We sell garden machines to owners of small and middling lawns, who ask for a mower that works alone and needs no boundary wire. We want a robotic lawn mower guided by RTK satellite positioning. The charging station and the reference station are already settled.

1. Mow a lawn of 800 m² completely within 12 hours, charging included. Run 2.5 hours on a charge.
2. Cut a swath of at least 170 mm and travel at 0.4 m/s or more.
3. The owner sets the cutting height by hand, without tools, at least from 25 to 50 mm, in steps of 10 mm or less. The setting can be read from above.
4. Roots and bumps must not stall the mower or wreck the cutter.
5. Climb slopes of 40% on grass.
6. Stay within 600 mm long, 460 mm wide and 320 mm high, and under 12 kg, so that one person can carry it.
7. Charge at our station: 25.2 V, 2 A, through two sprung contacts, 206 mm above the lawn, that press inward on the rear of the mower at faces about 160 mm apart.
8. Receive corrections from our reference station by LoRa at 868 MHz.
9. Notice obstacles ahead before touching them, and stop if it does touch one.
10. Meet IEC 60335-2-107. The blades stop within 2 seconds of a stop command or of being lifted. The owner can disable the machine so that a child can't start it.
11. Withstand rain, sun and hosing, to IP56.
12. The owner can change blades and battery with hand tools.
13. We need 60,000 a year. We mould and assemble garden appliances. One set of moulds must carry the volume, and final assembly is by hand, with screwdrivers and small presses.

The designer's answer:

## What the lawn asks for

At 0.4 m/s with lanes 150 mm apart, 800 m² takes 800 / (0.4 × 0.15) = 13,300 s, or 3.7 hours. That is two runs with one charge between them. At 2 A a 6.1 Ah pack needs at least 3.1 hours, so the job takes about 7 hours plus turns.

The slope sets the drives. At 10.6 kg and a rolling resistance of 0.08, a 40% slope takes 104 N × (0.371 + 0.074) = 46 N. On wheels of 102.5 mm radius that is 2.4 N m each.

## Choosing the layout

| Choice | Taken | Rejected, and why |
|---|---|---|
| Drive | Two driven rear wheels, two castors | Four driven wheels: two more gear motors add 1.57 kg, and wheels in place of castors bring the total to about 13 kg, over the limit |
| Cutter | Disc with five swinging blades | Rigid bar: 190 × 40 × 2 mm of steel stores about 18 J at 3,000 rpm. One loose blade carries 0.8 J and folds back |
| Height setting | Move the cutter alone | Raise the body: the hand lifts most of the mower's 104 N instead of 14 N at most, and wheels and castors must all move |
| Touch sensing | Sliding bumper round the nose | Floating shell: it senses all round, but the charging contacts and knob would move with it |
| Sealing | Closed room inside the tub | Sealed outer shell: keys, lamps and knob would all pierce the seal |

The wheels' middles stand 359 mm apart. The wheel motors and the battery lie at the rear, to load the driven wheels. The castors swivel 284 mm ahead of the axle and the disc turns between, 165 mm ahead.

## Torque, axis by axis

| Axis | Needs | Has |
|---|---|---|
| Each wheel | 2.4 N m on the slope | 3 N m rated, 6 peak, 47 rpm: 0.50 m/s |
| Disc | Grass load, to be tested | 0.28 N m at 3,000 rpm: 88 W |
| Height cam | About 14 N × 19.5 mm × 0.41 = 0.11 N m to resist turning back, at the highest cut, where the boot adds about 3 N to the cutter's 11 | Sprung ball in one of nine holes, 25 mm out. It must hold 4.4 N there; its spring's force has still to be set |

A 100:1 planetary gear motor drives each wheel hub through a flat on its 10 mm shaft. At 6 N m the flat's edge presses with about 100 MPa over 19.5 mm of length, under half the yield of die-cast zinc. A 6804 bearing beside the wheel carries the hub. The hub slides into the inner ring and is bonded there, so no press force crosses the balls.

## A cutter that gives way

The blades sweep 189 mm: 68 mm to the pivot and 26.6 mm beyond it. The guard's skirt reaches 6 mm below them, so at the lowest cut it runs 14 mm above the lawn. Ramped runners ahead of it climb bumps and lift the whole carrier, by 15 mm at the highest setting and 55 mm at the lowest.

The carrier slides on two 8 mm rods. A bump can push up at a runner's tip, 200 mm ahead of them, and the bushes are 45 mm long. Plain bushes with a friction of 0.2 would lock, since 2 × 0.2 × 200 / 45 = 1.8 is more than 1. So the carrier runs in ball bushes.

The carrier rests on a helical cam that rises 40 mm in 288° of the knob. That gives cuts from 20 to 60 mm in steps of 5, shown by a pointer against a dial under the knob. The grip reaches 20.5 mm from the knob's middle and would hide a pointer that ended at 18.4, so the pointer runs out to 23. The heights are sunk into the panel beside the ticks, to be read from the tail.

## Keeping water out while the cutter moves

A thin rubber boot closes the opening round the motor's cup. Over the range it displaces π × 47² × 40 mm³ = 280 cm³ of air. A small breather would leave the cutter hanging on trapped air, so the lid has a membrane vent that passes 30 l/min at 70 mbar. The carrier should then settle in about 3 seconds.

The lid's foam cord is squeezed from 3.5 to 2.5 mm. Each drive has an O-ring of 2.5 mm cord in a 2.05 mm gap, an 18% squeeze. A tapered lead-in keeps the ring from being cut during assembly.

## Pieces, materials and processes

One mould per large piece is enough: at 90 s a shot, 60,000 shots take 1,500 hours.

| Pieces | Material | Process, and what it asks |
|---|---|---|
| Shell, bumper, spine, tail cover, camera foot, lamp bezels, controls, wheel caps and rings | ASA, for sun | Injection moulding; draft, walls near 2.5 mm |
| Tub, wheels, castor wheels, guard | PP-GF30 | Injection moulding; the tub has slides for drive mounts and side strips |
| Lid, top panel, hatch | PC-ABS | Injection moulding |
| Carrier, blade disc, castor forks, boot clamp | PA6-GF30, for stiffness | Injection moulding; bush seats reamed together |
| Height cam | Acetal, which slides dry | Injection moulding |
| Windows, lenses, light guide, side strips | PC | Injection moulding |
| Drive and camera housings | Aluminium A380 | Die casting; the drive's seats are bored in one set-up |
| Wheel and disc hubs | Zinc, nickel plated | Die casting, then broaching and tapping; the wheel hub's journal is turned |
| Blades | Stainless 420 | Stamping, hardening, grinding |
| Charging strips | Brass, nickel plated | Progressive stamping |
| Castor stems and axles, blade screws, rain electrodes | Stainless 304 | Cold heading |
| Height shaft | Stainless 303 | Turning, milled flats |
| Heat sink | Aluminium 6063 | Sawn extrusion |
| Treads, castor tyres | TPE | Treads moulded onto the wheels; tyres stretched on |
| Boot; key pads | EPDM; silicone | Rubber moulding |
| Lid seal; gaskets and pads | Foam | Pressed; die cut |
| Springs | Stainless and spring steel | Coiled |
| Circuit boards | FR4 | Reflow soldering |

Motors, battery, bearings, ball bushes, rods, seals, vent, cameras and antennas are bought.

## Seeing, touching and stopping

Two cameras look ahead from a die-cast head, which also carries away the vision processor's 2.5 W. The bumper slides 6 mm against two springs, and magnets report it to Hall switches. Each castor drops 6 mm when the nose is lifted, and its magnet leaves a switch.

Pressing the stop button or taking out the magnetic key gates all nine half bridges low in hardware. That shorts the motors' windings and brakes them.

## Wiring and charging

The main board lies over the battery. Five leads leave the sealed room through grommets and end in sealed plugs reached from above; three serve the cover and two the side sensors. The cutter's cable has a slack loop for 55 mm of travel, and slotted ribs keep the cables off the carrier.

The charging strips are 70 mm long and 9 mm wide, 163 mm apart at their middles. They slant by 10°, so a contact at 206 mm stays on for about 25 mm either way.

## Assembly and service

Castors, bumper, drives, rods, cam, boot and carrier go into the tub, then the main board and the lid. The cover arrives as one unit: its plugs are joined, and five screws hold it from below. The guard goes on before the disc. The bare disc, 160 mm across, passes inside the finger bars, and the blades then slide in over them.

The owner changes a blade with a hex key. The battery comes out through a floor hatch with six screws.

## Check against the brief

| Target | Verdict |
|---|---|
| 800 m² in 12 h | Met by calculation, about 7 h plus turns |
| 2.5 h a charge | To be tested: at a mean of 50 W, 132 Wh / 50 W = 2.6 h, which leaves little margin. Heavy grass shortens it, and a pack aged by a tenth gives 2.4 h, so cells of 3.5 Ah must replace those of 3.05 Ah |
| Swath, speed | Met: 189 mm, 0.50 m/s |
| Cutting height | Met: 20 to 60 mm in steps of 5, read from above by a pointer that shows 2.5 mm past the grip |
| Roots and bumps | Missed at low cuts. At the lowest, steep things over 28 mm strike the guard above its ramps, and so do those over 14 mm beside the runners, which span only the middle 92 mm. The ramps must become higher and wider, and then be tested |
| 40% slope | Torque met. Grip to be tested: with two thirds of the weight on the rear wheels it takes a friction of about 0.7, before weight shifts back |
| Size, mass | Met: 525 × 413 × 281 mm, 10.6 kg |
| Station contacts | Met: 206 mm high, 163 mm apart |
| LoRa corrections | Receiver and antenna fitted; range to be tested |
| Obstacles | Seeing them: to be tested. Stopping on touch: missed for low objects, which pass under the bumper |
| Safety standard, 2 s stop | To be tested. The castors don't sense a lift by the tail alone, as it leaves them pressed up, so the main board carries a tilt and rate sensor, and the controller stops the blades when the nose tips down and the satellites show no travel to match. The crest of a 40% slope tips the mower by 22° within 0.27 m, or half a second, as fast as a hand does. But a mower held by the tail stops travelling: in half a second at 0.5 m/s its wheels turn through 0.25 m, while the antenna, 308 mm behind the castors' axles and 163 mm above them, swings forward by only 308 × (1 − cos 22°) + 163 × sin 22° = 84 mm. RTK, good to about 20 mm, shows the difference. That stops the blades too, and leaves 1.5 s for braking. Without a satellite fix, tipping alone stops them. Slow and quick lifts must both be tested |
| Disabling | Met: with the key taken away the motors stay braked. Another magnet in its socket could defeat this, so whenever the mower is switched on or its key put back, the controller also asks for a code on the four push keys before any motor runs. Six presses give 4 × 4 × 4 × 4 × 4 × 4 = 4,096 codes, and after five wrong ones it waits ten minutes |
| IP56, sun | Water: to be tested. Sun: ASA suits it, but the top panel's PC-ABS weathers badly and must change to ASA; outer pieces of PP, PA6 and PC need UV-stabilised grades |
| Blades and battery | Met, with hand tools |
| 60,000 a year | Met with one set of moulds, at 1,500 hours a year for each large piece. Hand assembly, with 127 screws a mower, has still to be timed |

These weak spots stay open until the changes named are made:

- **Bumper.** It is a switch, not a cushion. Stopping 10.6 kg from 0.5 m/s within 6 mm takes about 220 N, so the cameras must slow the mower first. It doesn't feel the sides behind the nose, nor objects under 100 mm high in the middle or 76 mm toward the sides. What passes under it and holds the mower fast the controller notices by wheels that strain or spin while the mower stands still, and it then stops wheels and blades. That comes later than a touch, and what the mower pushes along or rides over goes unnoticed, so the need stays missed until the bumper's foot comes down to 60 mm above the lawn. Guides longer than the present 31 mm, and a way for the grass to reach the disc, have still to be worked out; the model below doesn't have this change, and it must be in before release. Any lower, the foot would strike where a 40% slope begins, as the ground under it, 133 mm on, has risen 53 mm when the castors get there. On the present guides a push 62 mm below them could jam, since 2 × 0.3 × 62 / 31 = 1.2. Whether the bumper then slides under a low push, and doesn't trip on grass, is to be tested, and so are things under 60 mm, once the runners' ramps are higher and wider: at the lowest cut they reach only 28 mm up.
- **Parking on a slope.** Shorted windings slow the wheels but don't lock them, so the mower can creep. The gear motors need a holding brake, for which room must be found beside the battery.
- **Guard.** Fully lifted, it clears the tub by only 1.3 mm, and packed grass could make it stick. The tub's bay must be widened round it.
- **Outer boards.** The keypad, lamp and sensor boards lie outside the sealed rooms and rely on varnish. Their switches and sockets, which varnish can't cover, must be of sealed types.

design.py (build123d, millimetres) builds the pieces and their assembly, and ends with product, the parts list, where each made piece names the folder of its shop programs. Its other words: bodies: what moves as one, the first standing still; joins: how the copies of a body hold; joints: a tree, each at 0 in the pose drawn; holds_by: the pair that keeps a setting, or hand, or load; lifted: off the floor for this move; stops: copies that meet at the end of a range; followers: pushed along until they touch; rolls: how it runs on the floor; springs: their two ends; cables: drawn only; order: each copy with the way it comes from, and how far; show: about six seconds of the product at work; along: threaded on before the wire is fixed; yearly: how many are made in a year; spec: the ratings, loads, sizes and flows of such a product; turn: leaves its place by turning; drives: what moves each axis; tools: tool points with their payload. Part 1 of 4:

FILE: design.py
"""RTK robotic lawn mower, 800 m2 class: two driven rear wheels, two castors, one floating disc with five blades.

X runs across (the mower's left is +X), Y from the nose to the tail with 0 at the rear axle, Z up from the lawn.
"""
import math
from functools import cache

from build123d import *


WALL, TUB_WALL = 2.5, 3.5
DRAFT = 1.0
DEEP_DRAFT = 0.6
GAP = 0.15  # round inlaid trim
BOARD = 1.6
MAGNET, STOP_MAGNET = (6, 3), (4, 2)
BUSH_L, ROLLER_BUSH_L = 9, 5
DRAW = 0.5  # a shaft ends so far short of its washer, so that the screw draws the hub onto the shoulder
WELL_RING, HEAD_RING = (4, 1.5), (3, 1)  # O-rings round screws: bore and cord

# Thread-forming screws: boss, pilot and clearance hole
BOSS_35, PILOT_35, CLEAR_35 = 7.5, 2.8, 3.9
BOSS_29, PILOT_29, CLEAR_29 = 6.2, 2.3, 3.3

# Back of the shell, from nose to tail: y, height at the middle, x and height of the crease, heights at SHOULDER_X
SHOULDER_X, CREASE = (122, 160, 190, 216), 5
BACK = [(-404, 121, 82, 114, 98, 76, 50, 22), (-394, 140, 81, 133, 115, 92, 66, 37), (-380, 156, 80, 148, 130, 107, 81, 52),
        (-362, 170, 79, 162, 145, 121, 95, 66), (-340, 184, 78, 176, 159, 135, 110, 81), (-314, 198, 78, 190, 173, 149, 125, 96),
        (-278, 215, 77, 207, 188, 164, 140, 111), (-230, 233, 77, 225, 204, 178, 154, 125), (-174, 245, 77, 237, 215, 189, 165, 136),
        (-110, 252, 77, 244, 222, 196, 172, 143), (-40, 255, 80, 247, 226, 200, 176, 147), (20, 254, 82, 246, 226, 200, 176, 147),
        (75, 249, 82, 241, 221, 195, 171, 142), (155, 232, 82, 224, 204, 178, 154, 125)]
# Outlines in plan are corners (x, y, radius) of the left half, from the nose to the tail
SHELL_LEVELS = (108, 262)
SHELL_LOW = [(0, -398, 900), (104, -395, 120), (193, -333, 100), (208, -138, 32), (135, -110, 46), (129, 0, 300), (104, 138, 40), (0, 150, 200)]
SHELL_HIGH = [(0, -390, 900), (101, -387, 112), (186, -329, 92), (200, -172, 26), (70, -146, 70), (67, 0, 300), (47, 97, 14), (0, 102, 200)]
SHELL_EDGE_R = 4
# Lower edge of the shell, seen from the side (y, z), and its arch over the nose, seen from the front (x, z)
RIM = [(-460, 117), (-345, 117), (-315, 119), (-290, 122), (-182, 144), (-152, 150), (-122, 164), (-72, 175), (-14, 195), (-4, 212), (42, 223), (85, 230), (99, 217), (180, 217)]
NOSE_ARCH = [(80, 131), (106, 122), (140, 115)]
SHELL_SCREWS = [(158, -205, 167), (85, -335, 158)]  # x, y, foot of the boss
SIDE_LIP = ((196.4, -290, 124), (204.2, -184, 145.5))

PANEL = [(61, -355, 22), (69, -290, 300), (67, -190, 400), (59, -36, 24)]
PANEL_T, LEDGE = 2.4, 9
PANEL_SCREWS = [(56, -305, 187), (56, -200, 223), (54, -126, 235), (22, -41, 241)]
LAMP = [(120.5, -317, 1.5), (141, -304, 14), (152, -185, 9), (123, -172, 1.5)]
LAMP_LENS = [(125.5, -294, 1.5), (137, -287, 5), (143, -190, 4), (127.5, -181, 2)]
LAMP_BOARD_AT, LAMP_BOARD, LAMP_BOARD_HOLES = (118, -218, 178), (34, 60), [(0, -24), (0, 24)]

# Tub: its outline at the knee and at the floor
FLOOR_Z, KNEE_Z, DECK_Z, SEAL_Z = 50, 78, 104, 180
TUB_KNEE = [(0, -398, 900), (104, -395, 120), (190.5, -334, 100), (203.5, -138, 27), (95, -128, 58), (83, 5, 120), (57, 98, 16)]
TUB_FLOOR = [(0, -381, 900), (100, -378, 110), (178, -324, 88), (190, -144, 20), (93, -131, 58), (80, 5, 120), (54, 95, 14)]
TUB_ROLL = [(0, 1), (2, 0.76), (6, 0.53), (15, 0.25), (KNEE_Z - FLOOR_Z, 0)]  # height above the floor, share of the way in
BAY = [(0, -371, 900), (96, -368, 100), (169, -319, 78), (180, -155, 12), (60, -141, 5)]  # room for castors and cutter
BAY_R = 102
GRASS_ARCH, ARCH_Z = (84, 100), 82  # half widths at the top and at the floor
COMB_FINS, COMB_PITCH, SKIDS, SKID_Z = 4, 20.5, [(112, -367), (137, -352), (156, -336)], 46.5
GATE_AT = (0, -49)  # the pip under the floor where the melt enters
COMB_FIN = [(-393, 84), (-393, 69), (-378, 51), (-369, 51), (-369, 84)]
SEAL_FRONT, SEAL_HALF, SEAL_STEP = -236, 66, -58  # the sealed room
LID_SCREWS = [(34, -247), (77, -222), (77, -168), (77, -114)]
LID_WELLS = [(65, -41), (59, 36)]
LID_LUGS, LUG_Y, TAIL_BOSS_Y = (-22, 22), 106.5, 108
TAIL_GUSSET_X, TAIL_GUSSET = 7.5, [(95, 176), (112, 176), (112, 171), (98, 147), (95, 147)]  # under the bracket that carries the tail cover
DECK_RIBS, DECK_RIB_TOP = [((65, -168), (205, -168)), ((65, -205), (205, -205)), ((34, -247), (205, -247)), ((34, -312), (140, -312)), ((34, -247), (34, -312)), ((140, -168), (140, -312))], 119
DRAINS = [(160, -145.5), (188, -186), (185, -226), (182, -268)]
DECK_DRAINS = [(120, -186), (120, -226), (54, -290)]  # one in each cell between the ribs
HOOD_Z, TOWER_Z = 208, 232
GROMMETS, GROMMET_HOLE, GROMMET_WALL = [(42, -205), (-42, -205), (0, -208), (40, -22), (-40, -22)], 12, 2.2
CABLE_X, CABLE_COMBS, CABLE_Z, CUTTER_CABLE_D, CUTTER_CABLE_Z = 58, (-86, -114), 158, 6.5, 170  # slotted ribs that keep the cables off the cutter's carrier
SPEAKER_AT, VENT_AT, ANTENNA_AT, ANTENNA_Z, ANTENNA_HOLES = (0, -150), (-35, -150), (0, 42), 192, [(0, -35), (0, 35)]
VENT_D, VENT_HOLE = 29, 20  # passes the air that the boot moves as the cutter rises and falls
LINK_ANTENNA_AT, LINK_ANTENNA = (0, -14), (40, 10, 1)  # for the reference station's corrections

STRIP_AT, STRIP_RISE, STRIP_L, STRIP_W, STRIP_PEGS = (-247, 119.6), 9, 96, 11, (-32, 32)  # amber side strip

# Bumper: all round the nose it stands ahead of tub and shell by more than its travel
BUMPER = [(0, -406, 900), (105, -403, 121), (193, -340, 100), (204, -147, 5)]
BUMPER_TOP = [(77, 125), (92, 115), (135, 110), (230, 110)]  # x, z seen from the front
BUMPER_FOOT = [(76, 100.5), (99, 76), (230, 76)]
BUMPER_CREASE = [(88, 120), (103, 92)]  # the middle's edge runs on down the face
BUMPER_END, BUMPER_TRAVEL = -302, 6
GUIDE_X, GUIDE_Y, TONGUE_Z, GUIDE_TOP = 62, -364, 122.5, 125.3
GUIDE_RAIL = 25  # carries the tongue ahead of each post, so that a low push doesn't cock the bumper
BUMPER_SPRING_X, BUMPER_SPRING_Y, BUMPER_SPRING_Z, BUMPER_SPRING_L = 20, -388, 116, 20
BUMPER_MAGNET, BUMPER_BOARD_Z = (44, -350, 114.5), 110
TONGUE = [(150, -420, 1), (150, -352, 1), (128, -364, 30), (55, -343, 20)]  # flares into the wings and braces them

# Tail cover with the charging strips
TAIL = [(92.3, -4, 1), (62.5, 112, 20), (0, 118, 150)]
TAIL_FOOT, TAIL_TOP = 150, 229
TAIL_SHOULDER = ([(101, -8, 1), (82, 128, 20), (0, 134, 150)], [(59, -8, 1), (42, 90, 10), (0, 95, 150)])  # at z 192 and 234
TAIL_SCREWS = [(36, 16), (28, 72)]
CONTACT_AT, CONTACT_RISE, CONTACT_L, CONTACT_W, CONTACT_T = (48, 206), 10, 70, 9, 1
CONTACT_SEAT, CONTACT_LEG, CONTACT_EYE = 2, 8, 2.6
RIB_COUNT, RIB_PITCH = 10, 4

# Camera head, spine and controls
HEAD = [(45.7, -323.5, 2), (55, -303, 3), (54, -257, 3), (47, -249, 3)]
HEAD_FRONT, HEAD_Z, HEAD_TOP, HEAD_SLOPE, HEAD_FOOT_SLOPE = -323.5, 205, 239, 10.5, 17.5
HEAD_SCREW, FOOT_SCREW = (34, -260, 249), (34, -337, 191)
HEAD_FRONT_SCREW, HEAD_REAR_SCREW, HEAD_CABLE = (45, -307.5, 212), (18, -258, 226), (-260.5, 224.8)
HEAD_SEAM, HEAD_GASKET = 1, (0.4, 3.5)  # the gasket's pressed height, and its two edges inside the housing's
FOOT = [(17, -337, 1), (24, -346, 1), (47, -346, 3), (57, -322, 8), (58, -262, 4), (50, -249, 2)]
WINDOW, LENS_X, LENS_Z, FILL_LIGHT, FILL_LIGHT_Z = (86, 28.6), 30.6, 222, (30, 7), 230
CAMERA_BOARD, CAMERA_BOARD_Y, CAMERA_SCREW = (80, 24), -311, (15, -6)
VISION_BOARD, VISION_AT, VISION_HOLES = (92, 36), (0, -285, 226.5), [(-41, -2), (41, -2)]
PROCESSOR_AT, PROCESSOR = (22, -2), (15, 15, 1.5)
SINK, GAP_PAD, HEAD_LAND = (20, 24), (1.5, 1.1), WALL + 1.2  # the gap pad free and pressed, and the roof over it
LENS_GLASS, LENS_GLASS_SEAT = (15, 1), -0.6
CHEEK_HOLE, FOOT_STEP, FOOT_BEVEL = (-314, 212), (31, 9, -331.5), [(44, -347, 189), (57, -322, 197), (50, -322, 205.5)]
KEY = [(15, -288, 2), (18.5, -263, 2)]
KEY_LOOP = [(18.5, -265, 1), (18, -245, 3), (13, -231, 3)]
KEY_PRONG_Y, KEY_PRONG_Z = -276, 236
SPINE = [(52.5, -248.6, 2), (40, -133, 4), (22, -108, 4)]
SPINE_ROOF = [(-252, 252.5, 33, 57, 243), (-218, 259, 24, 53, 250), (-170, 265.5, 18.5, 47, 258), (-133, 266.5, 21, 43, 262), (-104, 265.5, 24, 41, 261)]  # y, top, half of the flat, edge x and z
SPINE_SCREWS = [(37, -212, 239), (28, -162, 248)]
RAIN_POCKET, RAIN_FALL = [(64, -256, 1), (64, -243, 1), (28, -243, 3), (20, -223, 2)], 3  # its floor falls into a gutter that runs out on both sides
RAIN_Z, RAIN_SEAT, RAIN_AT = 247, 248, (4.6, -239)
GAUGE, GAUGE_Y = [(20, -218, 3), (14.5, -167, 3)], (-204, -196, -188, -180)
STOP_Y, STOP_TOP, STOP_TRAVEL, STOP_MAGNET_X = -134, 269.5, 3.5, 16
STOP = [(16, -19.5, 2.5), (31, 0, 2.5), (16, 19, 2.5)]
STOP_COLLAR, STOP_SEAT, STOP_LEG, STOP_RIM = 258, 244, 247.3, 251.5
KEYS_X, KEYS_Y, KEY_D, KEY_MAT, PAD_T = 41.5, (-95, -64), 12, 5.6, 6
SWITCH_H, KEY_SQUEEZE, KEY_PLAY = 2.5, 0.3, 0.3
KEYPAD_Z, KEYPAD_HOLES = 238.4, [(26, -104), (26, -55)]
KEYPAD_BOARD = [(15, -214, 3), (15, -148, 3), (25, -148, 3), (25, -112, 3), (52, -112, 3), (52, -48, 3)]
KNOB_Y, KNOB_D, KNOB_TOP, KNOB_FLUTES, DIAL_D, DIAL_Z = -71, 41, 281, 20, 52, 255.5
FIGURE_R, FIGURE, FIGURE_LINE = 30.5, 1.8, 0.7  # the heights round the dial: their distance from its middle, a digit's width and the width of its lines
FIGURES = {"0": "01 15 54 40", "2": "45 53 32 20 01", "3": "45 51 10 23", "4": "42 23 51", "5": "54 42 23 31 10", "6": "54 40 01 13 32"}  # lines between six points, numbered in pairs from the foot

# Wheels and drives; a drive's own z is the distance from the mower's middle
WHEEL_R, TREAD_R, RIM_R = 102.5, 92, 85.5
WHEEL_IN, WHEEL_MID, WHEEL_OUT = 153, 179.5, 203
LUGS, LUG_ANGLE, RING_TABS, RING_R, HOOK_R = 15, 6, 3, (79, 86.5), 71
HUB_FACE, HUB_SCREW_R, WEB = 166, 18, 4
PAD = [(31, -41, 15), (31, 68, 15)]
PAD_BACK, PAD_FACE, PAD_SEAT, PAD_RIBS = 88, 111, 105, (-8, 0, 8)
PAD_SCREWS = [(-17, -31), (17, -31), (-17, 44), (17, 44)]
PAD_CORES = (85.5, 80.5)  # the front and the rear bosses are cored down to the wall
GEAR_D, GEAR_FACE, GEAR_SCREW_R, AXLE_ROOT, AXLE_D, AXLE_FLAT, AXLE_SEAT = 42, 136, 12, 12, 10, 4, 162.5
BEARING_AT, SPIGOT_D, PILOT_D = 143, 47, 16
GLAND_D, GLAND_W, GLAND_LEAD_IN, GLAND_ANGLE, SPIGOT_L = 51, 3.5, 2, 20, 6  # the O-ring's gland, its lead-in (ISO 3601-2), and the spigot beyond it
GLAND_MOUTH = PAD_FACE - WALL
GLAND_TOP = GLAND_MOUTH - GLAND_LEAD_IN
GLAND_FLOOR = GLAND_TOP - GLAND_W
JOURNAL_D, JOURNAL_PLAY, SLEEVE_AT = 20, 0.03, BEARING_AT + 7.5  # the hub slides into its bearing, so that no press force crosses the balls

# Castors
CASTOR_AT, CASTOR_R, CASTOR_TRAIL, CASTOR_W, CASTOR_GROOVES = (105, -284), 38, 18, 44, 20
STEM_D, STEM_TOP, CASTOR_BOSS, CASTOR_DROP, CASTOR_AXLE_D = 10, 146, (97, 134), 6, 6
LIFT_BOARD_Z, HALL_BOARD, HALL_HOLES = 148, (50, 18), [(-20.5, 0), (20.5, 0)]
HALL_OFFSET = 3  # of the switch from the middle of its board: it trips within 1.7 of the magnet's travel, and a push on a corner gives 2.5


# Cutter, measured up from the blades
CUTTER_Y, CUT_HEIGHT, CUT_RANGE, FLOAT = -165, 40, (20, 60), 15
BLADES, BLADE, BLADE_PIVOT_R, BLADE_EYE, BLADE_HOLE, BLADE_BEVEL, BLADE_SOCKET = 5, (35, 18, 0.6), 68, 8.4, 6.2, 20, (3, 2)
DISC_R, DISC_SEAT, DISC_SCREW_R, GUARD_R, GUARD_SCREW_R = 80, 11, 19, 99.6, 33.5
SKIRT_Z, SKIRT_PITCH, SKIRT_SLOT = (-6, 10), 9, (9.5, 4)  # the guard's skirt; its slots' width and top
RUNNERS, RUNNER_L, BAR_R, BAR_W = 7, 28, 82.5, 5  # ramps ahead of the skirt, and finger bars under the blades behind
INSERT_D, INSERT_L = 5.6, 7
CUP_R, CUP_Z, MOTOR_D, MOTOR_L, MOTOR_SCREW_R, SPINDLE_ROOT, SPINDLE_D, SPINDLE_SEAT = 40, 31, 57, 56, 19, 10, 8, 11.5
SPINDLE_FLAT, SPINDLE_STEP, CUP_FLOOR, SEAL_SEAT = 3.2, 23, 4, 7.3
COLLAR_R, COLLAR_Z, CLAMP_Z, CLAMP_SCREW_R, CLAMP_ANGLES = 54, 124, 125.2, 62, (28, 68, 112, 152)
BOOT_FOLDS, BOOT_WALL = 7, 1.7  # the wall is measured level; square to a fold it is half of that
ROD_AT, ROD_D, ROD_Z, ARM_Z, FINGER_R = (40, -92), 8, (110, 229.5), 112, 2.5
ARM_RIB = (37, 9)  # where each of the arm's two ribs runs out, in line with the cup's wall
BUSH_D, BUSH_Z, BUSH_GROOVES = 15, (104, 149), (5, 38.9)  # linear ball bush 8 x 15 x 45, with its grooves for DIN 471 15
SLEEVE_Z = (BUSH_Z[0] + BUSH_GROOVES[0] + 1.2, BUSH_Z[0] + BUSH_GROOVES[1] - 0.1)
CAM_Z, CAM_R, CAM_TURN, CAM_STEPS, DETENT_R, DETENT_ANGLE = 116, (17.7, 21.3), 288, 8, 25, -18
DETENT_SEAT, DETENT_BALL, DIMPLE_D, CAM_STOP_R, CAM_HUB_TOP = 97, 6, 4.6, 33, 136
SHAFT_D, SHAFT_FLAT, SHAFT_Z, SHAFT_CHAMFER, SHAFT_CLIP_Z, KNOB_SEAT = 8, 3, (98, 272), 0.8, 219, 260

# Coil springs: outside and wire diameter
BUMPER_SPRING, STOP_SPRING, DETENT_SPRING = (9, 0.8), (9.6, 0.8), (5.6, 0.7)

# Battery and main board
BATTERY, BATTERY_Y, BATTERY_TOP, BATTERY_PAD = (52, 112, 80), 26, 133, (30, 10, 3)
BATTERY_NOTCH, BATTERY_SOCKET, BATTERY_LEAD = (40, 20), (-12, 72, 76), (12, 73)
HATCH_SCREWS = [(39, BATTERY_Y + y) for y in (-50, 0, 50)]
MAIN_BOARD, MAIN_AT, MAIN_HOLES = (100, 116), (0, 14, 150), [(-43, -50), (43, -50), (-43, 50), (43, 50)]
MAIN_SOCKETS = {"battery": (0, 50), "charger": (-22, 51), "antenna": (30, 52), "left drive": (43, -4), "right drive": (-43, -4), "cutter": (0, -51),
                "left sensors": (25, -52), "right sensors": (-25, -52), "head": (-36, -40), "keypad": (38.5, -40), "speaker": (44, -28), "link": (13, 15)}
LAMP_SOCKET, HALL_LEADS = (-11, 8), {"out": (13.5, 0), "in": (-13.5, 0)}
KEYPAD_SOCKETS, VISION_SOCKETS = {"main": (0, -52), "rain": (0, -163), "lamp": (20.5, -119.5)}, {"main": (-22, 13.5), "camera": (-3, -12)}
# Every lead that leaves the sealed room ends in a sealed plug that is reached from above
INLINE_PLUGS = {"head": ((-14, -247, 172), (0, 0, -1)), "charger": ((0, -10, HOOD_Z + 5.5), (1, 0, 0)), "keypad": ((6, 38, HOOD_Z + 5.5), (-1, 0, 0)),
                "left sensors": ((89, -236, 166), (0, 0, -1)), "right sensors": ((-89, -236, 166), (0, 0, -1))}


def slope(degrees):
    return math.tan(math.radians(degrees))


def both(points):
    """Places on the left side and their twins on the right."""
    return [(side * p[0], *p[1:]) for p in points for side in (1, -1)]


def whole(half):
    """The corners of a symmetric outline from those of its left half."""
    return [*half, *((-x, y, r) for x, y, r in reversed(half) if x)]


def oblong(width, length, radius, x=0, y=0):
    return [(x + a * width / 2, y + b * length / 2, radius) for a, b in ((1, -1), (1, 1), (-1, 1), (-1, -1))]


def circle_of(radius, count, first=0):
    return [(radius * math.cos(math.radians(first + 360 * k / count)), radius * math.sin(math.radians(first + 360 * k / count))) for k in range(count)]


def outline(corners, z=0, inset=0):
    """A level wire through corners that run anticlockwise, each rounded by its radius, drawn in by inset."""
    points, arcs = [Vector(x, y, z) for x, y, _ in corners], []
    for k, (p, (_, _, radius)) in enumerate(zip(points, corners)):
        a, b = (p - points[k - 1]).normalized(), (points[(k + 1) % len(points)] - p).normalized()
        turn = math.atan2(a.cross(b).Z, a.dot(b))
        inward = Vector(-a.Y - b.Y, a.X + b.X).normalized()
        p, radius = p + inward * inset / math.cos(turn / 2), max(radius - math.copysign(1, turn) * inset, 0.4)
        run, sag = radius * abs(math.tan(turn / 2)), math.copysign(radius / math.cos(turn / 2) - radius, turn)
        arcs.append((p - a * run, p + inward * sag, p + b * run))
    return Wire([e for k, arc in enumerate(arcs) for e in (Edge.make_line(arcs[k - 1][2], arc[0]), Edge.make_three_point_arc(*arc))])


def tapered(corners, z0, z1, draft=DRAFT, inset=0):
    """A prism that has the outline at z0 and narrows by its draft toward z1."""
    return Solid.make_loft([outline(corners, z0, inset), outline(corners, z1, inset + abs(z1 - z0) * slope(draft))], ruled=True)


def turned(profile, x=0, y=0):
    """A solid of revolution about an upright axis, from its (radius, z) profile."""
    return Solid.revolve(Face(Wire.make_polygon([(r, 0, z) for r, z in profile])), 360, Axis.Z).translate((x, y, 0))


def post(d, z0, z1, x=0, y=0, draft=DEEP_DRAFT):
    """A round post or core pin that is d across at z0 and narrows by its draft toward z1."""
    return turned([(0, z0), (d / 2, z0), (d / 2 - abs(z1 - z0) * slope(draft), z1), (0, z1)], x, y)


def boss(d, face, root, x=0, y=0):
    """A boss that is d across at its face and widens toward its root."""
    return post(d, face, root, x, y, -DEEP_DRAFT)


def pilot(d, face, floor, x=0, y=0):
    """A cored hole with a lead-in, for a screw or pin."""
    way, r = math.copysign(1, floor - face), d / 2
    depth = min(abs(floor - face), 9 * d)
    return turned([(0, face - way), (r + 0.4, face - way), (r + 0.4, face), (r, face + way * 0.4), (r - depth * slope(DEEP_DRAFT) * (depth > 7.6), face + way * depth), (0, face + way * depth)], x, y)


def funnel(d, mouth, face, floor, x=0, y=0):
    """A straight seat for a rod or shaft, behind a cone that catches its end."""
    way = math.copysign(1, floor - face)
    return turned([(0, face - way), (mouth / 2, face - way), (mouth / 2, face), (d / 2, face + way * (mouth - d) / 2), (d / 2, floor), (0, floor)], x, y)


def screw_well(d, clear, seat, mouth, x=0, y=0):
    """A well for a screw's head, with the hole for its shank under the seat."""
    under = seat - math.copysign(4, mouth - seat)
    return turned([(0, under), (clear / 2, under), (clear / 2, seat), (d / 2, seat), (d / 2 + abs(mouth - seat) * slope(DEEP_DRAFT), mouth), (0, mouth)], x, y)


def magnet_pocket(face, floor, x=0, y=0, size=MAGNET):
    """The seat of a disc magnet at the end of a cored leg."""
    way, r, deep = math.copysign(1, floor - face), size[0] / 2, size[1]
    return turned([(0, face - way), (r + 0.06, face - way), (r + 0.02, face + deep * way), (r - 0.5, face + deep * way), (r - 0.5 - abs(floor - face) * slope(DRAFT), floor), (0, floor)], x, y)


def ring_seat(size, face, way, x=0, y=0):
    """A counterbore in which the mating face squeezes an O-ring by a quarter; way leads into the piece."""
    bore, cord = size
    return post(bore + 2 * cord + 0.5, face - way, face + way * cord * 0.75, x, y, 0)


def bush_seats(d, low, high, x=0, y=0):
    """A bore with a seat for a flanged bush at each end."""
    half = [(d / 2 + 0.4, 1), (d / 2 + 0.4, 0), (d / 2, -0.4), (d / 2, -BUSH_L), (d / 2 - 0.2, -BUSH_L)]
    return turned([(0, high + 1), *((r, high + z) for r, z in half), (d / 2 - 0.4, (low + high) / 2), *((r, low - z) for r, z in reversed(half)), (0, low - 1)], x, y)


def across(profile, x0, x1):
    """A (y, z) profile drawn out across the mower."""
    return Solid.extrude(Face(Wire.make_polygon([(x0, y, z) for y, z in profile])), (x1 - x0, 0, 0))


def along(half, y0, y1, base):
    """All that lies between z = base and a symmetric (x, z) line, drawn out along the mower."""
    line = [*((-x, z) for x, z in reversed(half)), *half, (half[-1][0], base), (-half[-1][0], base)]
    return Solid.extrude(Face(Wire.make_polygon([(x, y0, z) for x, z in line])), (0, y1 - y0, 0))


def block(x0, x1, y0, y1, z0, z1):
    return Solid.make_box(x1 - x0, y1 - y0, z1 - z0, Plane((x0, y0, z0)))


def rib(a, b, root, tip, thick=1.8, draft=DEEP_DRAFT):
    """An upright rib from a to b in plan, thick at its root."""
    n = Vector(a[1] - b[1], b[0] - a[0]).normalized() * thick / 2
    return tapered([(p[0] + s * n.X, p[1] + s * n.Y, 0.4) for p, s in ((a, -1), (b, -1), (b, 1), (a, 1))], root, tip, draft)


def flatted(d, flat, z0, z1, draft=0):
    """A round with one flat, which faces +Y."""
    return post(d, z0, z1, draft=draft) - across([(flat, z0), (flat - abs(z1 - z0) * slope(draft), z1), (d, z1), (d, z0)], -d, d)


def pair(solid):
    return [solid, solid.mirror(Plane.YZ)]


def trimmed(solids, by):
    return list(by.intersect(Compound(solids)).solids())


def cut(*solids):
    add(list(solids), mode=Mode.SUBTRACT)


def keep(solid):
    add(solid, mode=Mode.INTERSECT)


# ---------------------------------------------------------------- the skin

@cache
def back(depth=0):
    """All that lies deeper than depth under the crowned back and the shoulders."""
    grid = [[(0, top), (x, z), *zip(SHOULDER_X, sides)] for _, top, x, z, *sides in BACK]
    sections = []
    for i, row in enumerate(grid):
        a, b, y, points = max(i - 1, 0), min(i + 1, len(grid) - 1), BACK[i][0], []
        for k, (x, z) in enumerate(row):
            p, q = row[max(k - 1, 0)], row[min(k + 1, len(row) - 1)]
            sideways, lengthways = (q[1] - p[1]) / (q[0] - p[0]) * (k > 0), (grid[b][k][1] - grid[a][k][1]) / (BACK[b][0] - BACK[a][0])
            points.append(Vector(x, y, z - depth * math.hypot(1, sideways, lengthways)))
        top, crease, *side = points
        crown = Vector(crease.X, 0, 2 * (crease.Z - top.Z)).normalized()
        fall = [(q - p).normalized() for p, q in zip([crease, crease, *side], [*side, side[-1]])]
        half = [(crease - crown * CREASE, crown * 22), (crease + fall[0] * CREASE, fall[0] * 22), *((p, way * 30) for p, way in zip(side, fall[1:]))]
        line = [*((Vector(-p.X, y, p.Z), Vector(t.X, 0, -t.Z)) for p, t in reversed(half)), (top, Vector(27, 0, 0)), *half]
        steps = [2.9, 3.35, 4.9, 6.4, 7.7, 9]
        ridge = Edge.make_spline([p for p, _ in line], [t for _, t in line], parameters=[*(-s for s in reversed(steps)), 0, *steps], scale=False)
        sections.append(Wire([ridge, *Wire.make_polygon([line[-1][0], (SHOULDER_X[-1], y, -depth), (-SHOULDER_X[-1], y, -depth), line[0][0]], close=False).edges()]))
    return Solid.make_loft(sections)


@cache
def flanks(depth=0):
    return Solid.make_loft([outline(whole(plan), z, depth * 1.05) for plan, z in zip((SHELL_LOW, SHELL_HIGH), SHELL_LEVELS)], ruled=True)


def under_rim(lift=0):
    return across([(RIM[0][0], 0), *((y, z + lift) for y, z in RIM), (RIM[-1][0], 0)], -300, 300) + along([(x, z + lift) for x, z in NOSE_ARCH], RIM[0][0], -350, 0)


def upright(corners, inset=0):
    return tapered(corners, 100, 290, 0, inset)


def inlay(corners, top, bottom, inset=0):
    """The layer of the skin between two depths, within an outline."""
    return (upright(corners, inset) & back(top)) - back(bottom)


def make_shell():
    recesses = (whole(PANEL), LAMP, flipped(LAMP))
    with BuildPart() as shell:
        add(back() & flanks())
        fillet([e for e in shell.edges() if e.center().Z > SHELL_LEVELS[0] + 1 and on_skin(e, back()) and on_skin(e, flanks())], SHELL_EDGE_R)
        cut((back(WALL) & flanks(WALL)).cut(*(upright(plan, -WALL) - back(2 * WALL) for plan in recesses)))
        cut(under_rim(), upright(whole(PANEL), LEDGE), *pair(upright(LAMP_LENS, 1.5)))
        # bosses for the tub, the tail cover and the lamp boards, and cups for the top panel
        bosses = [(x, y, z, BOSS_35, PILOT_35) for x, y, z in both(SHELL_SCREWS)] + [(x, y, TAIL_TOP, BOSS_29, PILOT_29) for x, y in both(TAIL_SCREWS)]
        bosses += [(x, y, z, BOSS_29, PILOT_29) for x, y, z in both(lamp_board_screws())]
        add(trimmed([boss(d, z, 262, x, y) for x, y, z, d, _ in bosses] + [boss(12, z - WALL, 262, x, y) for x, y, z in both(PANEL_SCREWS)], back(WALL / 2)))
        # the lip over each side strip
        a, b = (Vector(p) for p in SIDE_LIP)
        add(pair(Solid.extrude(Face(Wire.make_polygon([a + Vector(x, 0, z) for x, z in ((-1.6, -1.5), (2.2, -1.5), (2.0, 0.5), (-1.6, 3))])), b - a)))
        cut(*(upright(plan) - back(WALL) for plan in recesses))
        cut(*(pilot(d, z, height(x, y) - 5.5, x, y) for x, y, z, _, d in bosses), *(screw_well(7.6, CLEAR_29, z, 262, x, y) for x, y, z in both(PANEL_SCREWS)))
    return shell.part


def on_skin(edge, solid):
    return solid.shell().distance_to(edge.position_at(0.5)) < 0.01


def flipped(corners):
    return [(-x, y, r) for x, y, r in reversed(corners)]


def height(x, y):
    """The height of the skin over a place, to a millimetre or so."""
    def between(v, table):
        (a, p), (b, q) = next((s for s in zip(table, table[1:]) if v <= s[1][0]), table[-2:])
        return p + (q - p) * (v - a) / (b - a)
    return between(y, [(row_y, between(abs(x), [(0, top), (edge / 2, top - (top - z) / 4), (edge, z), *zip(SHOULDER_X, sides)])) for row_y, top, edge, z, *sides in BACK])


def lamp_board_screws():
    return [(LAMP_BOARD_AT[0] + x, LAMP_BOARD_AT[1] + y, LAMP_BOARD_AT[2] + BOARD) for x, y in LAMP_BOARD_HOLES]


def make_lamp_bezel_left():
    with BuildPart() as bezel:
        add(inlay(LAMP, -0.1, WALL - 0.1, GAP))
        cut(upright(LAMP_LENS))
    return bezel.part


def make_lamp_bezel_right():
    with BuildPart() as bezel:
        add(make_lamp_bezel_left().mirror(Plane.YZ))
    return bezel.part


def make_lamp_lens_left():
    with BuildPart() as lens:
        add(inlay(LAMP_LENS, 0.2, WALL - 0.1, GAP))
    return lens.part


def make_lamp_lens_right():
    with BuildPart() as lens:
        add(make_lamp_lens_left().mirror(Plane.YZ))
    return lens.part


def cup(d, foot, rim, x, y):
    """The outside of a cup that hangs through the top panel, widest where the panel meets it."""
    waist = rim - 3.5
    return turned([(0, foot), (d / 2, foot), (d / 2 + 0.15, waist), (d / 2, rim), (0, rim)], x, y)


def height_figures():
    """The cutting height beside the tick of each step, sunk into the skin and read from the tail."""
    figures, (low, high), pen = [], CUT_RANGE, FIGURE_LINE / 2
    for k in range(CAM_STEPS + 1):
        x, y = circle_of(FIGURE_R, 1, CAM_TURN * (k / CAM_STEPS - 0.5) - 90)[0]
        for digit, aside in zip(str(low + (high - low) * k // CAM_STEPS), (1.65, -1.65)):
            points = [(x + aside - FIGURE * (n % 2 - 0.5), KNOB_Y + y - FIGURE * (n // 2 - 1)) for n in range(6)]
            ends = [(points[int(a)], points[int(b)]) for a, b in FIGURES[digit].split()]
            bars = [block(min(p[0], q[0]) - pen, max(p[0], q[0]) + pen, min(p[1], q[1]) - pen, max(p[1], q[1]) + pen, 245, 262) for p, q in ends]
            figures.append(bars[0].fuse(*bars[1:]) - back(0.4))
    return figures


def make_top_panel():
    """The glossy panel that carries spine, camera head, keys and the height dial."""
    pads, keys = both([*SPINE_SCREWS, HEAD_REAR_SCREW]), both([(KEYS_X, y) for y in KEYS_Y])
    bosses = both([*PANEL_SCREWS, *((x, y, KEYPAD_Z + BOARD) for x, y in KEYPAD_HOLES)])
    opening, legs, leg_floor = oblong(36, 63, 4, 0, -190.5), both([(STOP_MAGNET_X, STOP_Y)]), STOP_LEG - STOP_TRAVEL - 0.6
    with BuildPart() as panel:
        add(inlay(whole(PANEL), 0, PANEL_T, GAP))
        # bosses, and the collars that press on the key mats, underneath; pads for what stands on it
        add(trimmed([*(boss(BOSS_29, z, 262, x, y) for x, y, z in bosses), *(boss(KEY_D + 4, KEYPAD_Z + BOARD + KEY_MAT - KEY_SQUEEZE, 262, x, y) for x, y in keys)], back(PANEL_T / 2)))
        add([post(4, STOP_SEAT + 3.5, STOP_COLLAR - 1.5 - STOP_TRAVEL, x, STOP_Y) for x in (-30, 30)])
        add([post(8.5, z - PAD_T, z, x, y) for x, y, z in pads] + [post(BOSS_29, z - 13, z - WALL, x, y, 0.3) for x, y, z in both([FOOT_SCREW])])
        # closed cups for the stop button's spring and legs, and a rim round the opening, keep rain off the keypad board
        add([cup(14, STOP_SEAT - 2, STOP_RIM, 0, STOP_Y), *(cup(11, leg_floor - 1.4, STOP_RIM, x, y) for x, y in legs), inlay(opening, -2, PANEL_T / 2, -1.8)])
        # the dial, with a tick for each half step
        add(turned([(0, DIAL_Z - 3), (DIAL_D / 2 + 0.6, DIAL_Z - 3), (DIAL_D / 2, DIAL_Z - 0.4), (DIAL_D / 2 - 0.5, DIAL_Z), (0, DIAL_Z)], 0, KNOB_Y))
        with BuildSketch(Plane.XY.offset(DIAL_Z)):
            with Locations((0, KNOB_Y)), PolarLocations(DIAL_D / 2 - 4.5, 2 * CAM_STEPS + 1, -90 - CAM_TURN / 2, CAM_TURN, endpoint=True):
                Rectangle(5, 1)
        extrude(amount=-0.4, mode=Mode.SUBTRACT)
        add(post(SHAFT_D + 6, DIAL_Z - 1, KNOB_SEAT - 0.5, 0, KNOB_Y))  # a collar under the knob keeps rain out of the shaft's hole
        cut(*height_figures())
        cut(post(SHAFT_D + 2.2, DIAL_Z - 9, KNOB_SEAT, 0, KNOB_Y), post(21, 215, 235, 0, HEAD_CABLE[0], 0), upright(opening), boss(10.4, STOP_SEAT, 262, 0, STOP_Y),
            *(boss(KEY_D + 0.6, 240, 262, x, y) for x, y in keys), *(boss(7.8, leg_floor, 262, x, y) for x, y in legs),
            *(pilot(PILOT_29, z, height(x, y) - 2, x, y) for x, y, z in bosses), *(screw_well(6.2, CLEAR_29, z - PAD_T, z - PAD_T - 3, x, y) + post(CLEAR_29, z - 3, z + 2, x, y, 0) for x, y, z in pads),
            *(pilot(PILOT_29, z - WALL, z - 11.2, x, y) for x, y, z in both([FOOT_SCREW])))
    return panel.part


@cache
def spine_roof(depth=0):
    return Solid.make_loft([Wire.make_polygon([(side * x, y, z - depth * 1.06) for side in (1, -1) for x, z in ((edge_x, 200), (edge_x, edge_z), (flat, top))[::side]]) for y, top, flat, edge_x, edge_z in SPINE_ROOF])


def spine_body(depth=0):
    return tapered(whole(SPINE), 215, 275, 2, depth) & spine_roof(depth)


def roof_height(y):
    (a, p, *_), (b, q, *_) = next(rows for rows in zip(SPINE_ROOF, SPINE_ROOF[1:]) if y <= rows[1][0])
    return p + (q - p) * (y - a) / (b - a)


def chevron(y):
    return [(x, y + dy, 0.4) for x, dy in ((0, -2.4), (4, 0), (4, 2.6), (0, 0.2), (-4, 2.6), (-4, 0))]


def rain_well(wall=0):
    floor = along([(RAIN_AT[0], RAIN_Z - wall), (RAIN_AT[0] + 70, RAIN_Z - wall - 70 * slope(RAIN_FALL))], -270, -210, 200)
    return tapered(whole(RAIN_POCKET), RAIN_Z - 8, 275, -2, -wall) - floor


def make_spine():
    stop = [(x, y + STOP_Y, r) for x, y, r in whole(STOP)]
    with BuildPart() as spine:
        add(spine_body())
        cut(spine_body(WALL) - rain_well(2.2), back(-0.1))
        # screw bosses, the collar in which the stop button slides, and seats for the rain electrodes
        add(trimmed([*(boss(BOSS_29, z, 275, x, y) for x, y, z in both(SPINE_SCREWS)), tapered(stop, STOP_COLLAR, 275, -DEEP_DRAFT, -2.4), rib((-19, -112), (19, -112), STOP_COLLAR, 275, 2.4, -DEEP_DRAFT)], spine_roof(WALL / 2)))
        cut(rain_well(), upright(whole(GAUGE)) - spine_roof(1.1), tapered(stop, STOP_COLLAR - 1, 275, -DEEP_DRAFT, -0.25))
        add([boss(5.5, z, RAIN_Z - 1, x, y) for z in (RAIN_Z - 4, RAIN_SEAT) for x, y in both([RAIN_AT])])
        cut(*(pilot(PILOT_29, z, z + 9, x, y) for x, y, z in both(SPINE_SCREWS)), *(post(2, RAIN_Z - 6, RAIN_SEAT + 1, x, y, 0) for x, y in both([RAIN_AT])), *(upright(chevron(y), -0.2) for y in GAUGE_Y))
    return spine.part


def make_gauge_window():
    with BuildPart() as window:
        add((upright(whole(GAUGE), GAP) & spine_roof(-0.2)) - spine_roof(1.05))
        cut(*(upright(chevron(y), -0.2) for y in GAUGE_Y))
    return window.part


def make_light_guide():
    """Four green segments that carry the light of the charge lamps up through the spine."""
    board, middle = KEYPAD_Z + BOARD, sum(GAUGE_Y) / len(GAUGE_Y)
    with BuildPart() as guide:
        add(tapered(oblong(16, 38, 2, 0, middle), board + 1.5, board + 3.5))
        add([tapered(chevron(y), roof_height(y) + 0.9, board + 2.5, -DEEP_DRAFT, 0.15) for y in GAUGE_Y])
        add([post(3, board + 2.5, board, x, y) for x, y in both([(6, middle - 16), (6, middle + 16)])])
    return guide.part


def electrode_profile():
    return [(0, -8), (0.8, -8), (1.02, -7.7), (1.02, 0), (1.9, 0), (2.1, 0.3), (2.1, 1.0), (1.6, 1.6), (0, 1.8)]


def make_rain_electrode():
    with BuildPart() as pin:
        add(turned(electrode_profile()))
    return pin.part


def make_stop_button():
    stop = [(x, y + STOP_Y, r) for x, y, r in whole(STOP)]
    flange = STOP_COLLAR - 1.5
    with BuildPart() as button:
        add(tapered(stop, flange, STOP_TOP, DEEP_DRAFT))
        chamfer(button.faces().sort_by(Axis.Z)[-1].edges(), 1.2)
        add(tapered(stop, flange, STOP_COLLAR, DRAFT, -1.8))
        cut(tapered(stop, flange - 1, STOP_TOP - 2.2, DEEP_DRAFT, 2))
        # legs with the two magnets, and the spring's peg
        add([post(6.6, STOP_LEG, STOP_TOP - 1, x, y, -DRAFT) for x, y in both([(STOP_MAGNET_X, STOP_Y)])] + [boss(4.2, STOP_TOP - 9, STOP_TOP - 1, 0, STOP_Y)])
        cut(*(magnet_pocket(STOP_LEG, STOP_TOP - 2.2, x, y, STOP_MAGNET) for x, y in both([(STOP_MAGNET_X, STOP_Y)])))
    return button.part


def make_key_pad():
    """Two silicone keys on a mat that stands on the keypad board."""
    span = KEYS_Y[1] - KEYS_Y[0]
    with BuildPart() as pad:
        add(tapered(oblong(19, span + 19, 5), 0, KEY_MAT))
        with Locations((0, -span / 2), (0, span / 2)):
            add(turned([(0, 5), (KEY_D / 2, 5), (KEY_D / 2 - 0.2, 12.6), (KEY_D / 2 - 1.2, 13.4), (0, 13.8)]))
        cut(tapered(oblong(19, span + 19, 5), -1, KEY_MAT - 1.2, DRAFT, 1.6))
        with Locations((0, -span / 2), (0, span / 2)):
            cut(turned([(1.7, 4), (4, 4), (3.8, 11), (1.9, 11)]))
            add(boss(3.2, SWITCH_H + KEY_SQUEEZE + KEY_PLAY, 4.6))  # plunger over the switch
    return pad.part


def make_knob():
    rim, top = KNOB_D / 2, KNOB_TOP - 2.4
    grip, foot, end = top - 15, DIAL_Z + 1, SHAFT_Z[1]
    groove = [(rim - 2.96, top - 2), (rim - 2.63, top - 2.4), (rim - 2.63, top - 3.4), (rim - 3, top - 4.6)]  # for the cap's bead, ramped so that a blade prises the cap off the screw
    with BuildPart() as knob:
        add(turned([(14.5, foot), (16.7, foot), (16.9, grip), (rim - 1.2, grip), (rim, grip + 1.5), (rim - 0.3, top - 1.8), (rim - 1.6, top), (rim - 2.9, top), *groove, (rim - 3.1, grip + 2.4),
                    (6.4, grip + 2.4), (6.2, end + 2), (0, end + 2), (0, KNOB_SEAT + 0.5), (6.3, KNOB_SEAT + 0.5), (6.4, grip), (14.3, grip)]))
        with PolarLocations(rim + 0.5, KNOB_FLUTES, 180 / KNOB_FLUTES):
            cut(boss(2.8, grip - 1, top + 1))
        add(tapered(oblong(1.6, 8, 0.5, 0, -19), foot, grip + 2, -DRAFT))  # pointer, which shows past the grip from above
        cut(flatted(SHAFT_D + 0.3, SHAFT_FLAT + 0.17, KNOB_SEAT - 1, end, DEEP_DRAFT), post(4.4, end - 1, end + 3, draft=0))
    return knob.part


def make_knob_cap():
    rim, top = KNOB_D / 2, KNOB_TOP - 2.4
    with BuildPart() as cap:
        add(turned([(0, KNOB_TOP), (12, KNOB_TOP - 0.1), (rim - 3.2, KNOB_TOP - 0.6), (rim - 1.8, top + 0.6), (rim - 1.8, top), (rim - 2.97, top), (rim - 2.99, top - 2.02),
                    (rim - 2.65, top - 2.43), (rim - 2.65, top - 3), (rim - 3.3, top - 4.8), (rim - 4.3, top - 4.8), (rim - 4.4, top + 0.3), (0, top + 0.4)]))
    return cap.part


# ---------------------------------------------------------------- the camera head

def head_top(y):
    return HEAD_TOP + (y - HEAD_FRONT) * slope(HEAD_SLOPE)


def head_floor(y):
    return HEAD_Z + (y - HEAD_FRONT) * slope(HEAD_FOOT_SLOPE)


def under_head(lift=0):
    return across([(-380, 100), (-380, head_floor(-380) + lift), (-220, head_floor(-220) + lift), (-220, 100)], -90, 90)


def head_roof(depth=0):
    return Solid.make_loft([Wire.make_polygon([(side * x, y, z) for side in (1, -1) for x, z in ((66, 180), (66, head_top(y) - 18 - depth * 1.4), (46 - depth * 0.4, head_top(y) - depth))[::side]]) for y in (-340, -220)], ruled=True)


def head_body(depth=0):
    return tapered(whole(HEAD), HEAD_Z - 5, 260, DEEP_DRAFT, depth) & head_roof(depth)


def head_grooves():
    """The wedge-shaped groove in each cheek."""
    return across([(-315, 218), (-254, 229), (-254, 238), (-315, 219.5)], -70, 70) - head_body(1.2)


def window_plane(y=HEAD_FRONT):
    """On the camera window: x to the mower's left, y up, z forward."""
    return Plane((0, y, LENS_Z), x_dir=(1, 0, 0), z_dir=(0, -1, 0))


def window_opening():
    return [window_plane() * tapered(oblong(*WINDOW, 2.5), -1.6, 2, -2), window_plane() * tapered(oblong(*WINDOW, 2.5), -3.2, 0, 0, 1.4)]


def processor_at():
    return VISION_AT[0] + PROCESSOR_AT[0], VISION_AT[1] + PROCESSOR_AT[1]

def make_camera_housing():
    """Die-cast: it gives the vision processor's heat, which comes in at a land under its roof, to the air."""
    lands = upright(whole(KEY), -2) + upright(oblong(*SINK, 1, *processor_at()), -2)
    with BuildPart() as housing:
        add(head_body())
        cut(head_body(WALL) - (lands - head_roof(HEAD_LAND)), under_head(HEAD_SEAM), head_grooves())
        cut(*pair((Plane((0, *CHEEK_HOLE), z_dir=(1, 0, 0)) * post(2.6, 44, 54, draft=-2)) - head_body(1.2)))
        add(trimmed([*(boss(9.4, z - WALL, 262, x, y) for x, y, z in both([HEAD_SCREW])), *(boss(BOSS_29, z, 262, x, y) for x, y, z in both([HEAD_FRONT_SCREW])),
                     *(rib((x, y), (math.copysign(56, x), y), z + 1, 262, 4, -DEEP_DRAFT) for x, y, z in both([HEAD_FRONT_SCREW])), boss(12.8, KEY_PRONG_Z - 2.6, 262, 0, KEY_PRONG_Y)], head_body(WALL - 0.5)))
        # seat of the key clip, the name plate's recess, the screw wells and the window's rebate
        cut(upright(whole(KEY), -0.3) - head_roof(1.2), upright(oblong(54, 11, 3, 0, -304)) - head_roof(0.8), *(screw_well(6.2, CLEAR_29, z, 262, x, y) for x, y, z in both([HEAD_SCREW])))
        cut(boss(9.2, KEY_PRONG_Z - 0.8, 262, 0, KEY_PRONG_Y), *window_opening(), *(pilot(2.7, z, z + 9, x, y) for x, y, z in both([HEAD_FRONT_SCREW])))
    return housing.part


def foot_top(depth=0):
    return across([(-360, 150), (-360, 179.4 - depth * 1.25), (-328 + depth * 0.2, head_floor(-328) - depth), (-240, head_floor(-240) - depth * 1.05), (-240, 150)], -70, 70)


def foot_body(depth=0):
    a, b, c = map(Vector, FOOT_BEVEL)
    bevel = Plane(a, z_dir=(b - a).cross(c - a)) * block(-90, 90, -90, 90, -depth, 40)
    return (tapered(whole(FOOT), 170, 240, 2, depth - 0.6) & foot_top(depth)).cut(*pair(bevel))


def make_camera_foot():
    """The base that levels the head on the sloping panel, and is the floor of its sealed room."""
    rear, front = [(x, y, z - WALL) for x, y, z in both([HEAD_SCREW])], both([HEAD_FRONT_SCREW])
    board, (cable_y, cable_z) = [(x + VISION_AT[0], y + VISION_AT[1], VISION_AT[2]) for x, y in VISION_HOLES], HEAD_CABLE
    with BuildPart() as foot:
        add([foot_body(), tapered(oblong(*FOOT_STEP[:2], 1, 0, FOOT_STEP[2]), 192, 215, 2) & foot_top(-1.2)])
        cut(foot_body(WALL), back(-0.1))
        add(trimmed([boss(10, z - WALL, 215, x, y) for x, y, z in both([FOOT_SCREW])], foot_body(WALL / 2)))
        # bosses for the housing, for the vision board and for the panel, and a level seat for the grommet
        add([boss(d, z, 200, x, y) - under_head(-1) for d, places in ((BOSS_35, rear), (BOSS_29, board)) for x, y, z in places] + [post(BOSS_35, z - PAD_T, z, x, y, 0) for x, y, z in front])
        add([s for x, y, z in both([HEAD_REAR_SCREW]) for s in (boss(BOSS_29, z + 9.6, z, x, y), boss(11.6, z + 2, z - 8, x, y) - foot_body(WALL) - back(-0.1))])
        add(turned([(0, cable_z - 4.3), (9.9, cable_z - 4.3), (10.1, cable_z - 2), (10, cable_z + 1.2), (0, cable_z + 1.2)], 0, cable_y))
        cut(*(screw_well(6.4, CLEAR_29, z, 215, x, y) for x, y, z in both([FOOT_SCREW])), *(pilot(PILOT_29, z, head_floor(y) - 1, x, y) for x, y, z in rear + board))
        cut(*(ring_seat(HEAD_RING, z, -1, x, y) for x, y, z in rear + front), *(post(CLEAR_29, z - PAD_T - 1, z, x, y, 0) for x, y, z in front))
        cut(*(s for x, y, z in both([HEAD_REAR_SCREW]) for s in (post(9, z, z - 8, x, y, 0), pilot(PILOT_29, z, z + 8, x, y))))
        cut(boss(16.6, cable_z, cable_z + 6, 0, cable_y), boss(16.6, cable_z - GROMMET_WALL, cable_z - 8, 0, cable_y), post(GROMMET_HOLE, cable_z - 4, cable_z + 1, 0, cable_y, 0))
    return foot.part


def head_gasket_line():
    """The housing's outline on the foot's sloping top, from its front edge."""
    return [(x, (y - HEAD_FRONT) / math.cos(math.radians(HEAD_FOOT_SLOPE)), r) for x, y, r in whole(HEAD)]


def make_head_gasket():
    """Drawn at its free thickness of 1.5; the housing presses it by a third."""
    with BuildPart() as gasket:
        add(tapered(head_gasket_line(), 0, 1.5 * HEAD_SEAM, 0, HEAD_GASKET[0]))
        cut(tapered(head_gasket_line(), -1, 3, 0, HEAD_GASKET[1]))
    return gasket.part


def make_camera_window():
    """Dark front with a ring round each lens, in which a glass is bonded; it carries the camera board. Its z points forward."""
    board = HEAD_FRONT - CAMERA_BOARD_Y
    with BuildPart() as window:
        add(tapered(oblong(*WINDOW, 2.5), -1.55, -0.1, 0, GAP))
        with Locations((-LENS_X, 0), (LENS_X, 0)):
            add(turned([(0, -3.5), (8, -3.5), (8.1, -1), (9.4, -1), (9.4, 0), (9, 0.6), (0, 0.6)]))
            cut(turned([(0, -4), (6.1, -4), (6.1, LENS_GLASS_SEAT), (LENS_GLASS[0] / 2 + 0.1, LENS_GLASS_SEAT), (LENS_GLASS[0] / 2 + 0.2, 0.7), (0, 0.7)]))
        with Locations(*both([CAMERA_SCREW])):
            add(boss(4.8, board, -1))
            cut(pilot(1.75, board, -2))
        cut(tapered(oblong(*FILL_LIGHT, 1, 0, FILL_LIGHT_Z - LENS_Z), -2, 1, 0))
    return window.part


def make_fill_light_lens():
    with BuildPart() as lens:
        add([tapered(oblong(*FILL_LIGHT, 1), -1.6, 0, 0, 0.1), tapered(oblong(*FILL_LIGHT, 1), -1.55, -2.8, DRAFT, -1)])
    return lens.part


def make_key_clip():
    """The safety key: its magnet holds it on the keeper in the socket, and without that magnet the motors stay braked."""
    with BuildPart() as key:
        add((tapered(whole(KEY), 243, 262, 3) & head_roof(-2.6)) - head_roof(1.2))
        keep(Location((0, HEAD_FRONT, HEAD_TOP), (HEAD_SLOPE, 0, 0)) * tapered(whole([(x, (y - HEAD_FRONT) / math.cos(math.radians(HEAD_SLOPE)), r) for x, y, r in KEY]), -2, 3, 35, -1.9))  # bevel
        add(((tapered(whole(KEY_LOOP), 245, 262, 2) - tapered(whole(KEY_LOOP), 262, 245, 2, 2.6)) & head_roof(-2.6)) - head_roof(-0.2))
        add(boss(8.8, KEY_PRONG_Z, head_top(KEY_PRONG_Y), 0, KEY_PRONG_Y))
        cut(magnet_pocket(KEY_PRONG_Z, head_top(KEY_PRONG_Y) - 1, 0, KEY_PRONG_Y))
    return key.part


def sink_height():
    return head_top(processor_at()[1]) - HEAD_LAND - GAP_PAD[1] - VISION_AT[2] - BOARD - PROCESSOR[2]


def make_heat_sink():
    """An extruded I-section, bonded to the vision processor; its sloping top carries the gap pad, on which the housing's roof presses"""
    with BuildPart() as sink:
        with BuildSketch(Plane.YZ):
            Rectangle(PROCESSOR[1] + 1, 2, align=(Align.CENTER, Align.MIN))
            Rectangle(4, sink_height() - 1, align=(Align.CENTER, Align.MIN))
            with Locations(Location((0, sink_height()), HEAD_SLOPE)):
                Rectangle(SINK[1], 2, align=(Align.CENTER, Align.MAX))
        extrude(amount=SINK[0] / 2, both=True)
    return sink.part


# ---------------------------------------------------------------- tub, bumper, lid and tail

@cache
def hull(depth=0):
    """The tub's outside, drawn in by depth: it rolls in under the knee and flares a little above it."""
    def plan(share):
        return whole([tuple(a + (b - a) * share for a, b in zip(knee, floor)) for knee, floor in zip(TUB_KNEE, TUB_FLOOR)])
    roll = [outline(plan(share), FLOOR_Z + rise + depth * share, depth * (1 + 0.1 * share)) for rise, share in TUB_ROLL]
    return Solid.make_loft(roll) + tapered(whole(TUB_KNEE), KNEE_Z, SEAL_Z + 2 * bool(depth), -DEEP_DRAFT, depth)


@cache
def seal_line():
    """The outer edge of the sealed room's rim."""
    flare = (SEAL_Z - KNEE_Z) * slope(DEEP_DRAFT)
    (x0, y0, _), (x1, y1, r1), (x2, y2, r2) = TUB_KNEE[-3:]
    step_x = x1 + (x0 - x1) * (SEAL_STEP - y1) / (y0 - y1)
    return whole([(SEAL_HALF, SEAL_FRONT, 24), (SEAL_HALF, SEAL_STEP, 6), (step_x + flare, SEAL_STEP, 9), (x1 + flare, y1, r1), (x2 + flare * 0.8, y2 + flare, r2 + flare)])


@cache
def bay(depth=0):
    """The room under the deck, with the arch through which the grass enters; depth adds a wall."""
    rooms = [tapered(whole(BAY), FLOOR_Z - 5, DECK_Z + depth, 1.5, -depth), post(2 * (BAY_R + depth), FLOOR_Z - 5, DECK_Z + depth, 0, CUTTER_Y, 1.5)]
    arch = along([(GRASS_ARCH[0] + depth * 0.6, ARCH_Z + depth), (GRASS_ARCH[1] + depth * 1.1, FLOOR_Z - 1)], -410, -340, FLOOR_Z - 5)
    return rooms[0].fuse(rooms[1], arch)


def tower(x, y, foot, top, d=BOSS_35, grip=14, face=None):
    """A screw boss on a hollow column that is cored from below: its outside, and its core. face: a top that is wider than the boss."""
    wide, head = d / 2 + 1.6 + (top - grip - foot) * slope(DEEP_DRAFT), (face or d) / 2
    outside = turned([(0, foot), (wide, foot), (d / 2 + 1.6, top - grip - 1), (head + 0.15, top - grip + 1), (head, top), (0, top)], x, y)
    return outside, post(2 * wide - 4.2, foot - 3, top - grip - 2, x, y)


def drive_plane(side):
    """On the rear axle: z points out toward the wheel, y up."""
    return Plane((0, 0, WHEEL_R), x_dir=(0, side, 0), z_dir=(side, 0, 0))


def strip_plane(side):
    """On the tub's flat side, where the amber strip lies: x along it, z out."""
    (x0, y0, _), (x1, y1, _) = TUB_KNEE[2:4]
    y, z = STRIP_AT
    run = Vector(x1 - x0, y1 - y0).normalized()
    out = Vector(side * run.Y, -run.X, 0)
    at = Vector(side * (x0 + (y - y0) * run.X / run.Y), y, z) + out * ((z - KNEE_Z) * slope(DEEP_DRAFT) + 0.8)
    return Plane(at, x_dir=(side * run.X, run.Y, slope(STRIP_RISE)), z_dir=out)


def ahead_of(end, foot):
    """All that lies ahead of the bumper's rounded ends. Their upright parts land on the tub at the end of the travel."""
    return across([(-420, 60), (end - 30, 60), (end - 30, foot), (end - 17, foot + 1.5), (end - 8, foot + 7), (end - 3, 92), (end, 116), (end, 200), (-420, 200)], -240, 240)


def bumper_seat():
    """What is cut from the tub's nose to take the bumper."""
    end = BUMPER_END + BUMPER_TRAVEL
    return along([(x, z - 1) for x, z in BUMPER_FOOT], -420, end + 1, 200) & ahead_of(end, BUMPER_FOOT[-1][1] - 1)


def detent_at():
    return DETENT_R * math.cos(math.radians(DETENT_ANGLE)), KNOB_Y + DETENT_R * math.sin(math.radians(DETENT_ANGLE))


def clamp_screws():
    return [circle_of(CLAMP_SCREW_R, 1, side * angle)[0] for angle in CLAMP_ANGLES for side in (1, -1)]


def hall_boards():
    """The four sensor boards: over the castor stems and under the bumper's magnets."""
    lift = [Location((x, y, LIFT_BOARD_Z), (0, 0, turn)) * Pos(HALL_OFFSET, 0) for (x, y), turn in zip(both([CASTOR_AT]), (0, 180))]
    return lift + [Location((x, y, BUMPER_BOARD_Z), (0, 0, 90)) for x, y, _ in both([BUMPER_MAGNET])]


def hall_screws():
    return [tuple((at * Pos(x, y)).position) for at in hall_boards() for x, y in HALL_HOLES]


def inner_wall():
    return tapered(whole([(SEAL_HALF, SEAL_FRONT, 24), (SEAL_HALF, SEAL_STEP + 20, 6)]), SEAL_Z, FLOOR_Z, -DEEP_DRAFT)


def over_tub():
    """What lies over the rim of the tub's nose."""
    return (block(-230, 230, -420, SEAL_STEP - 0.2, 100, 190) - (under_rim(-0.6) & block(-240, 240, -430, 0, 0, SEAL_Z - 5))) + bumper_seat()
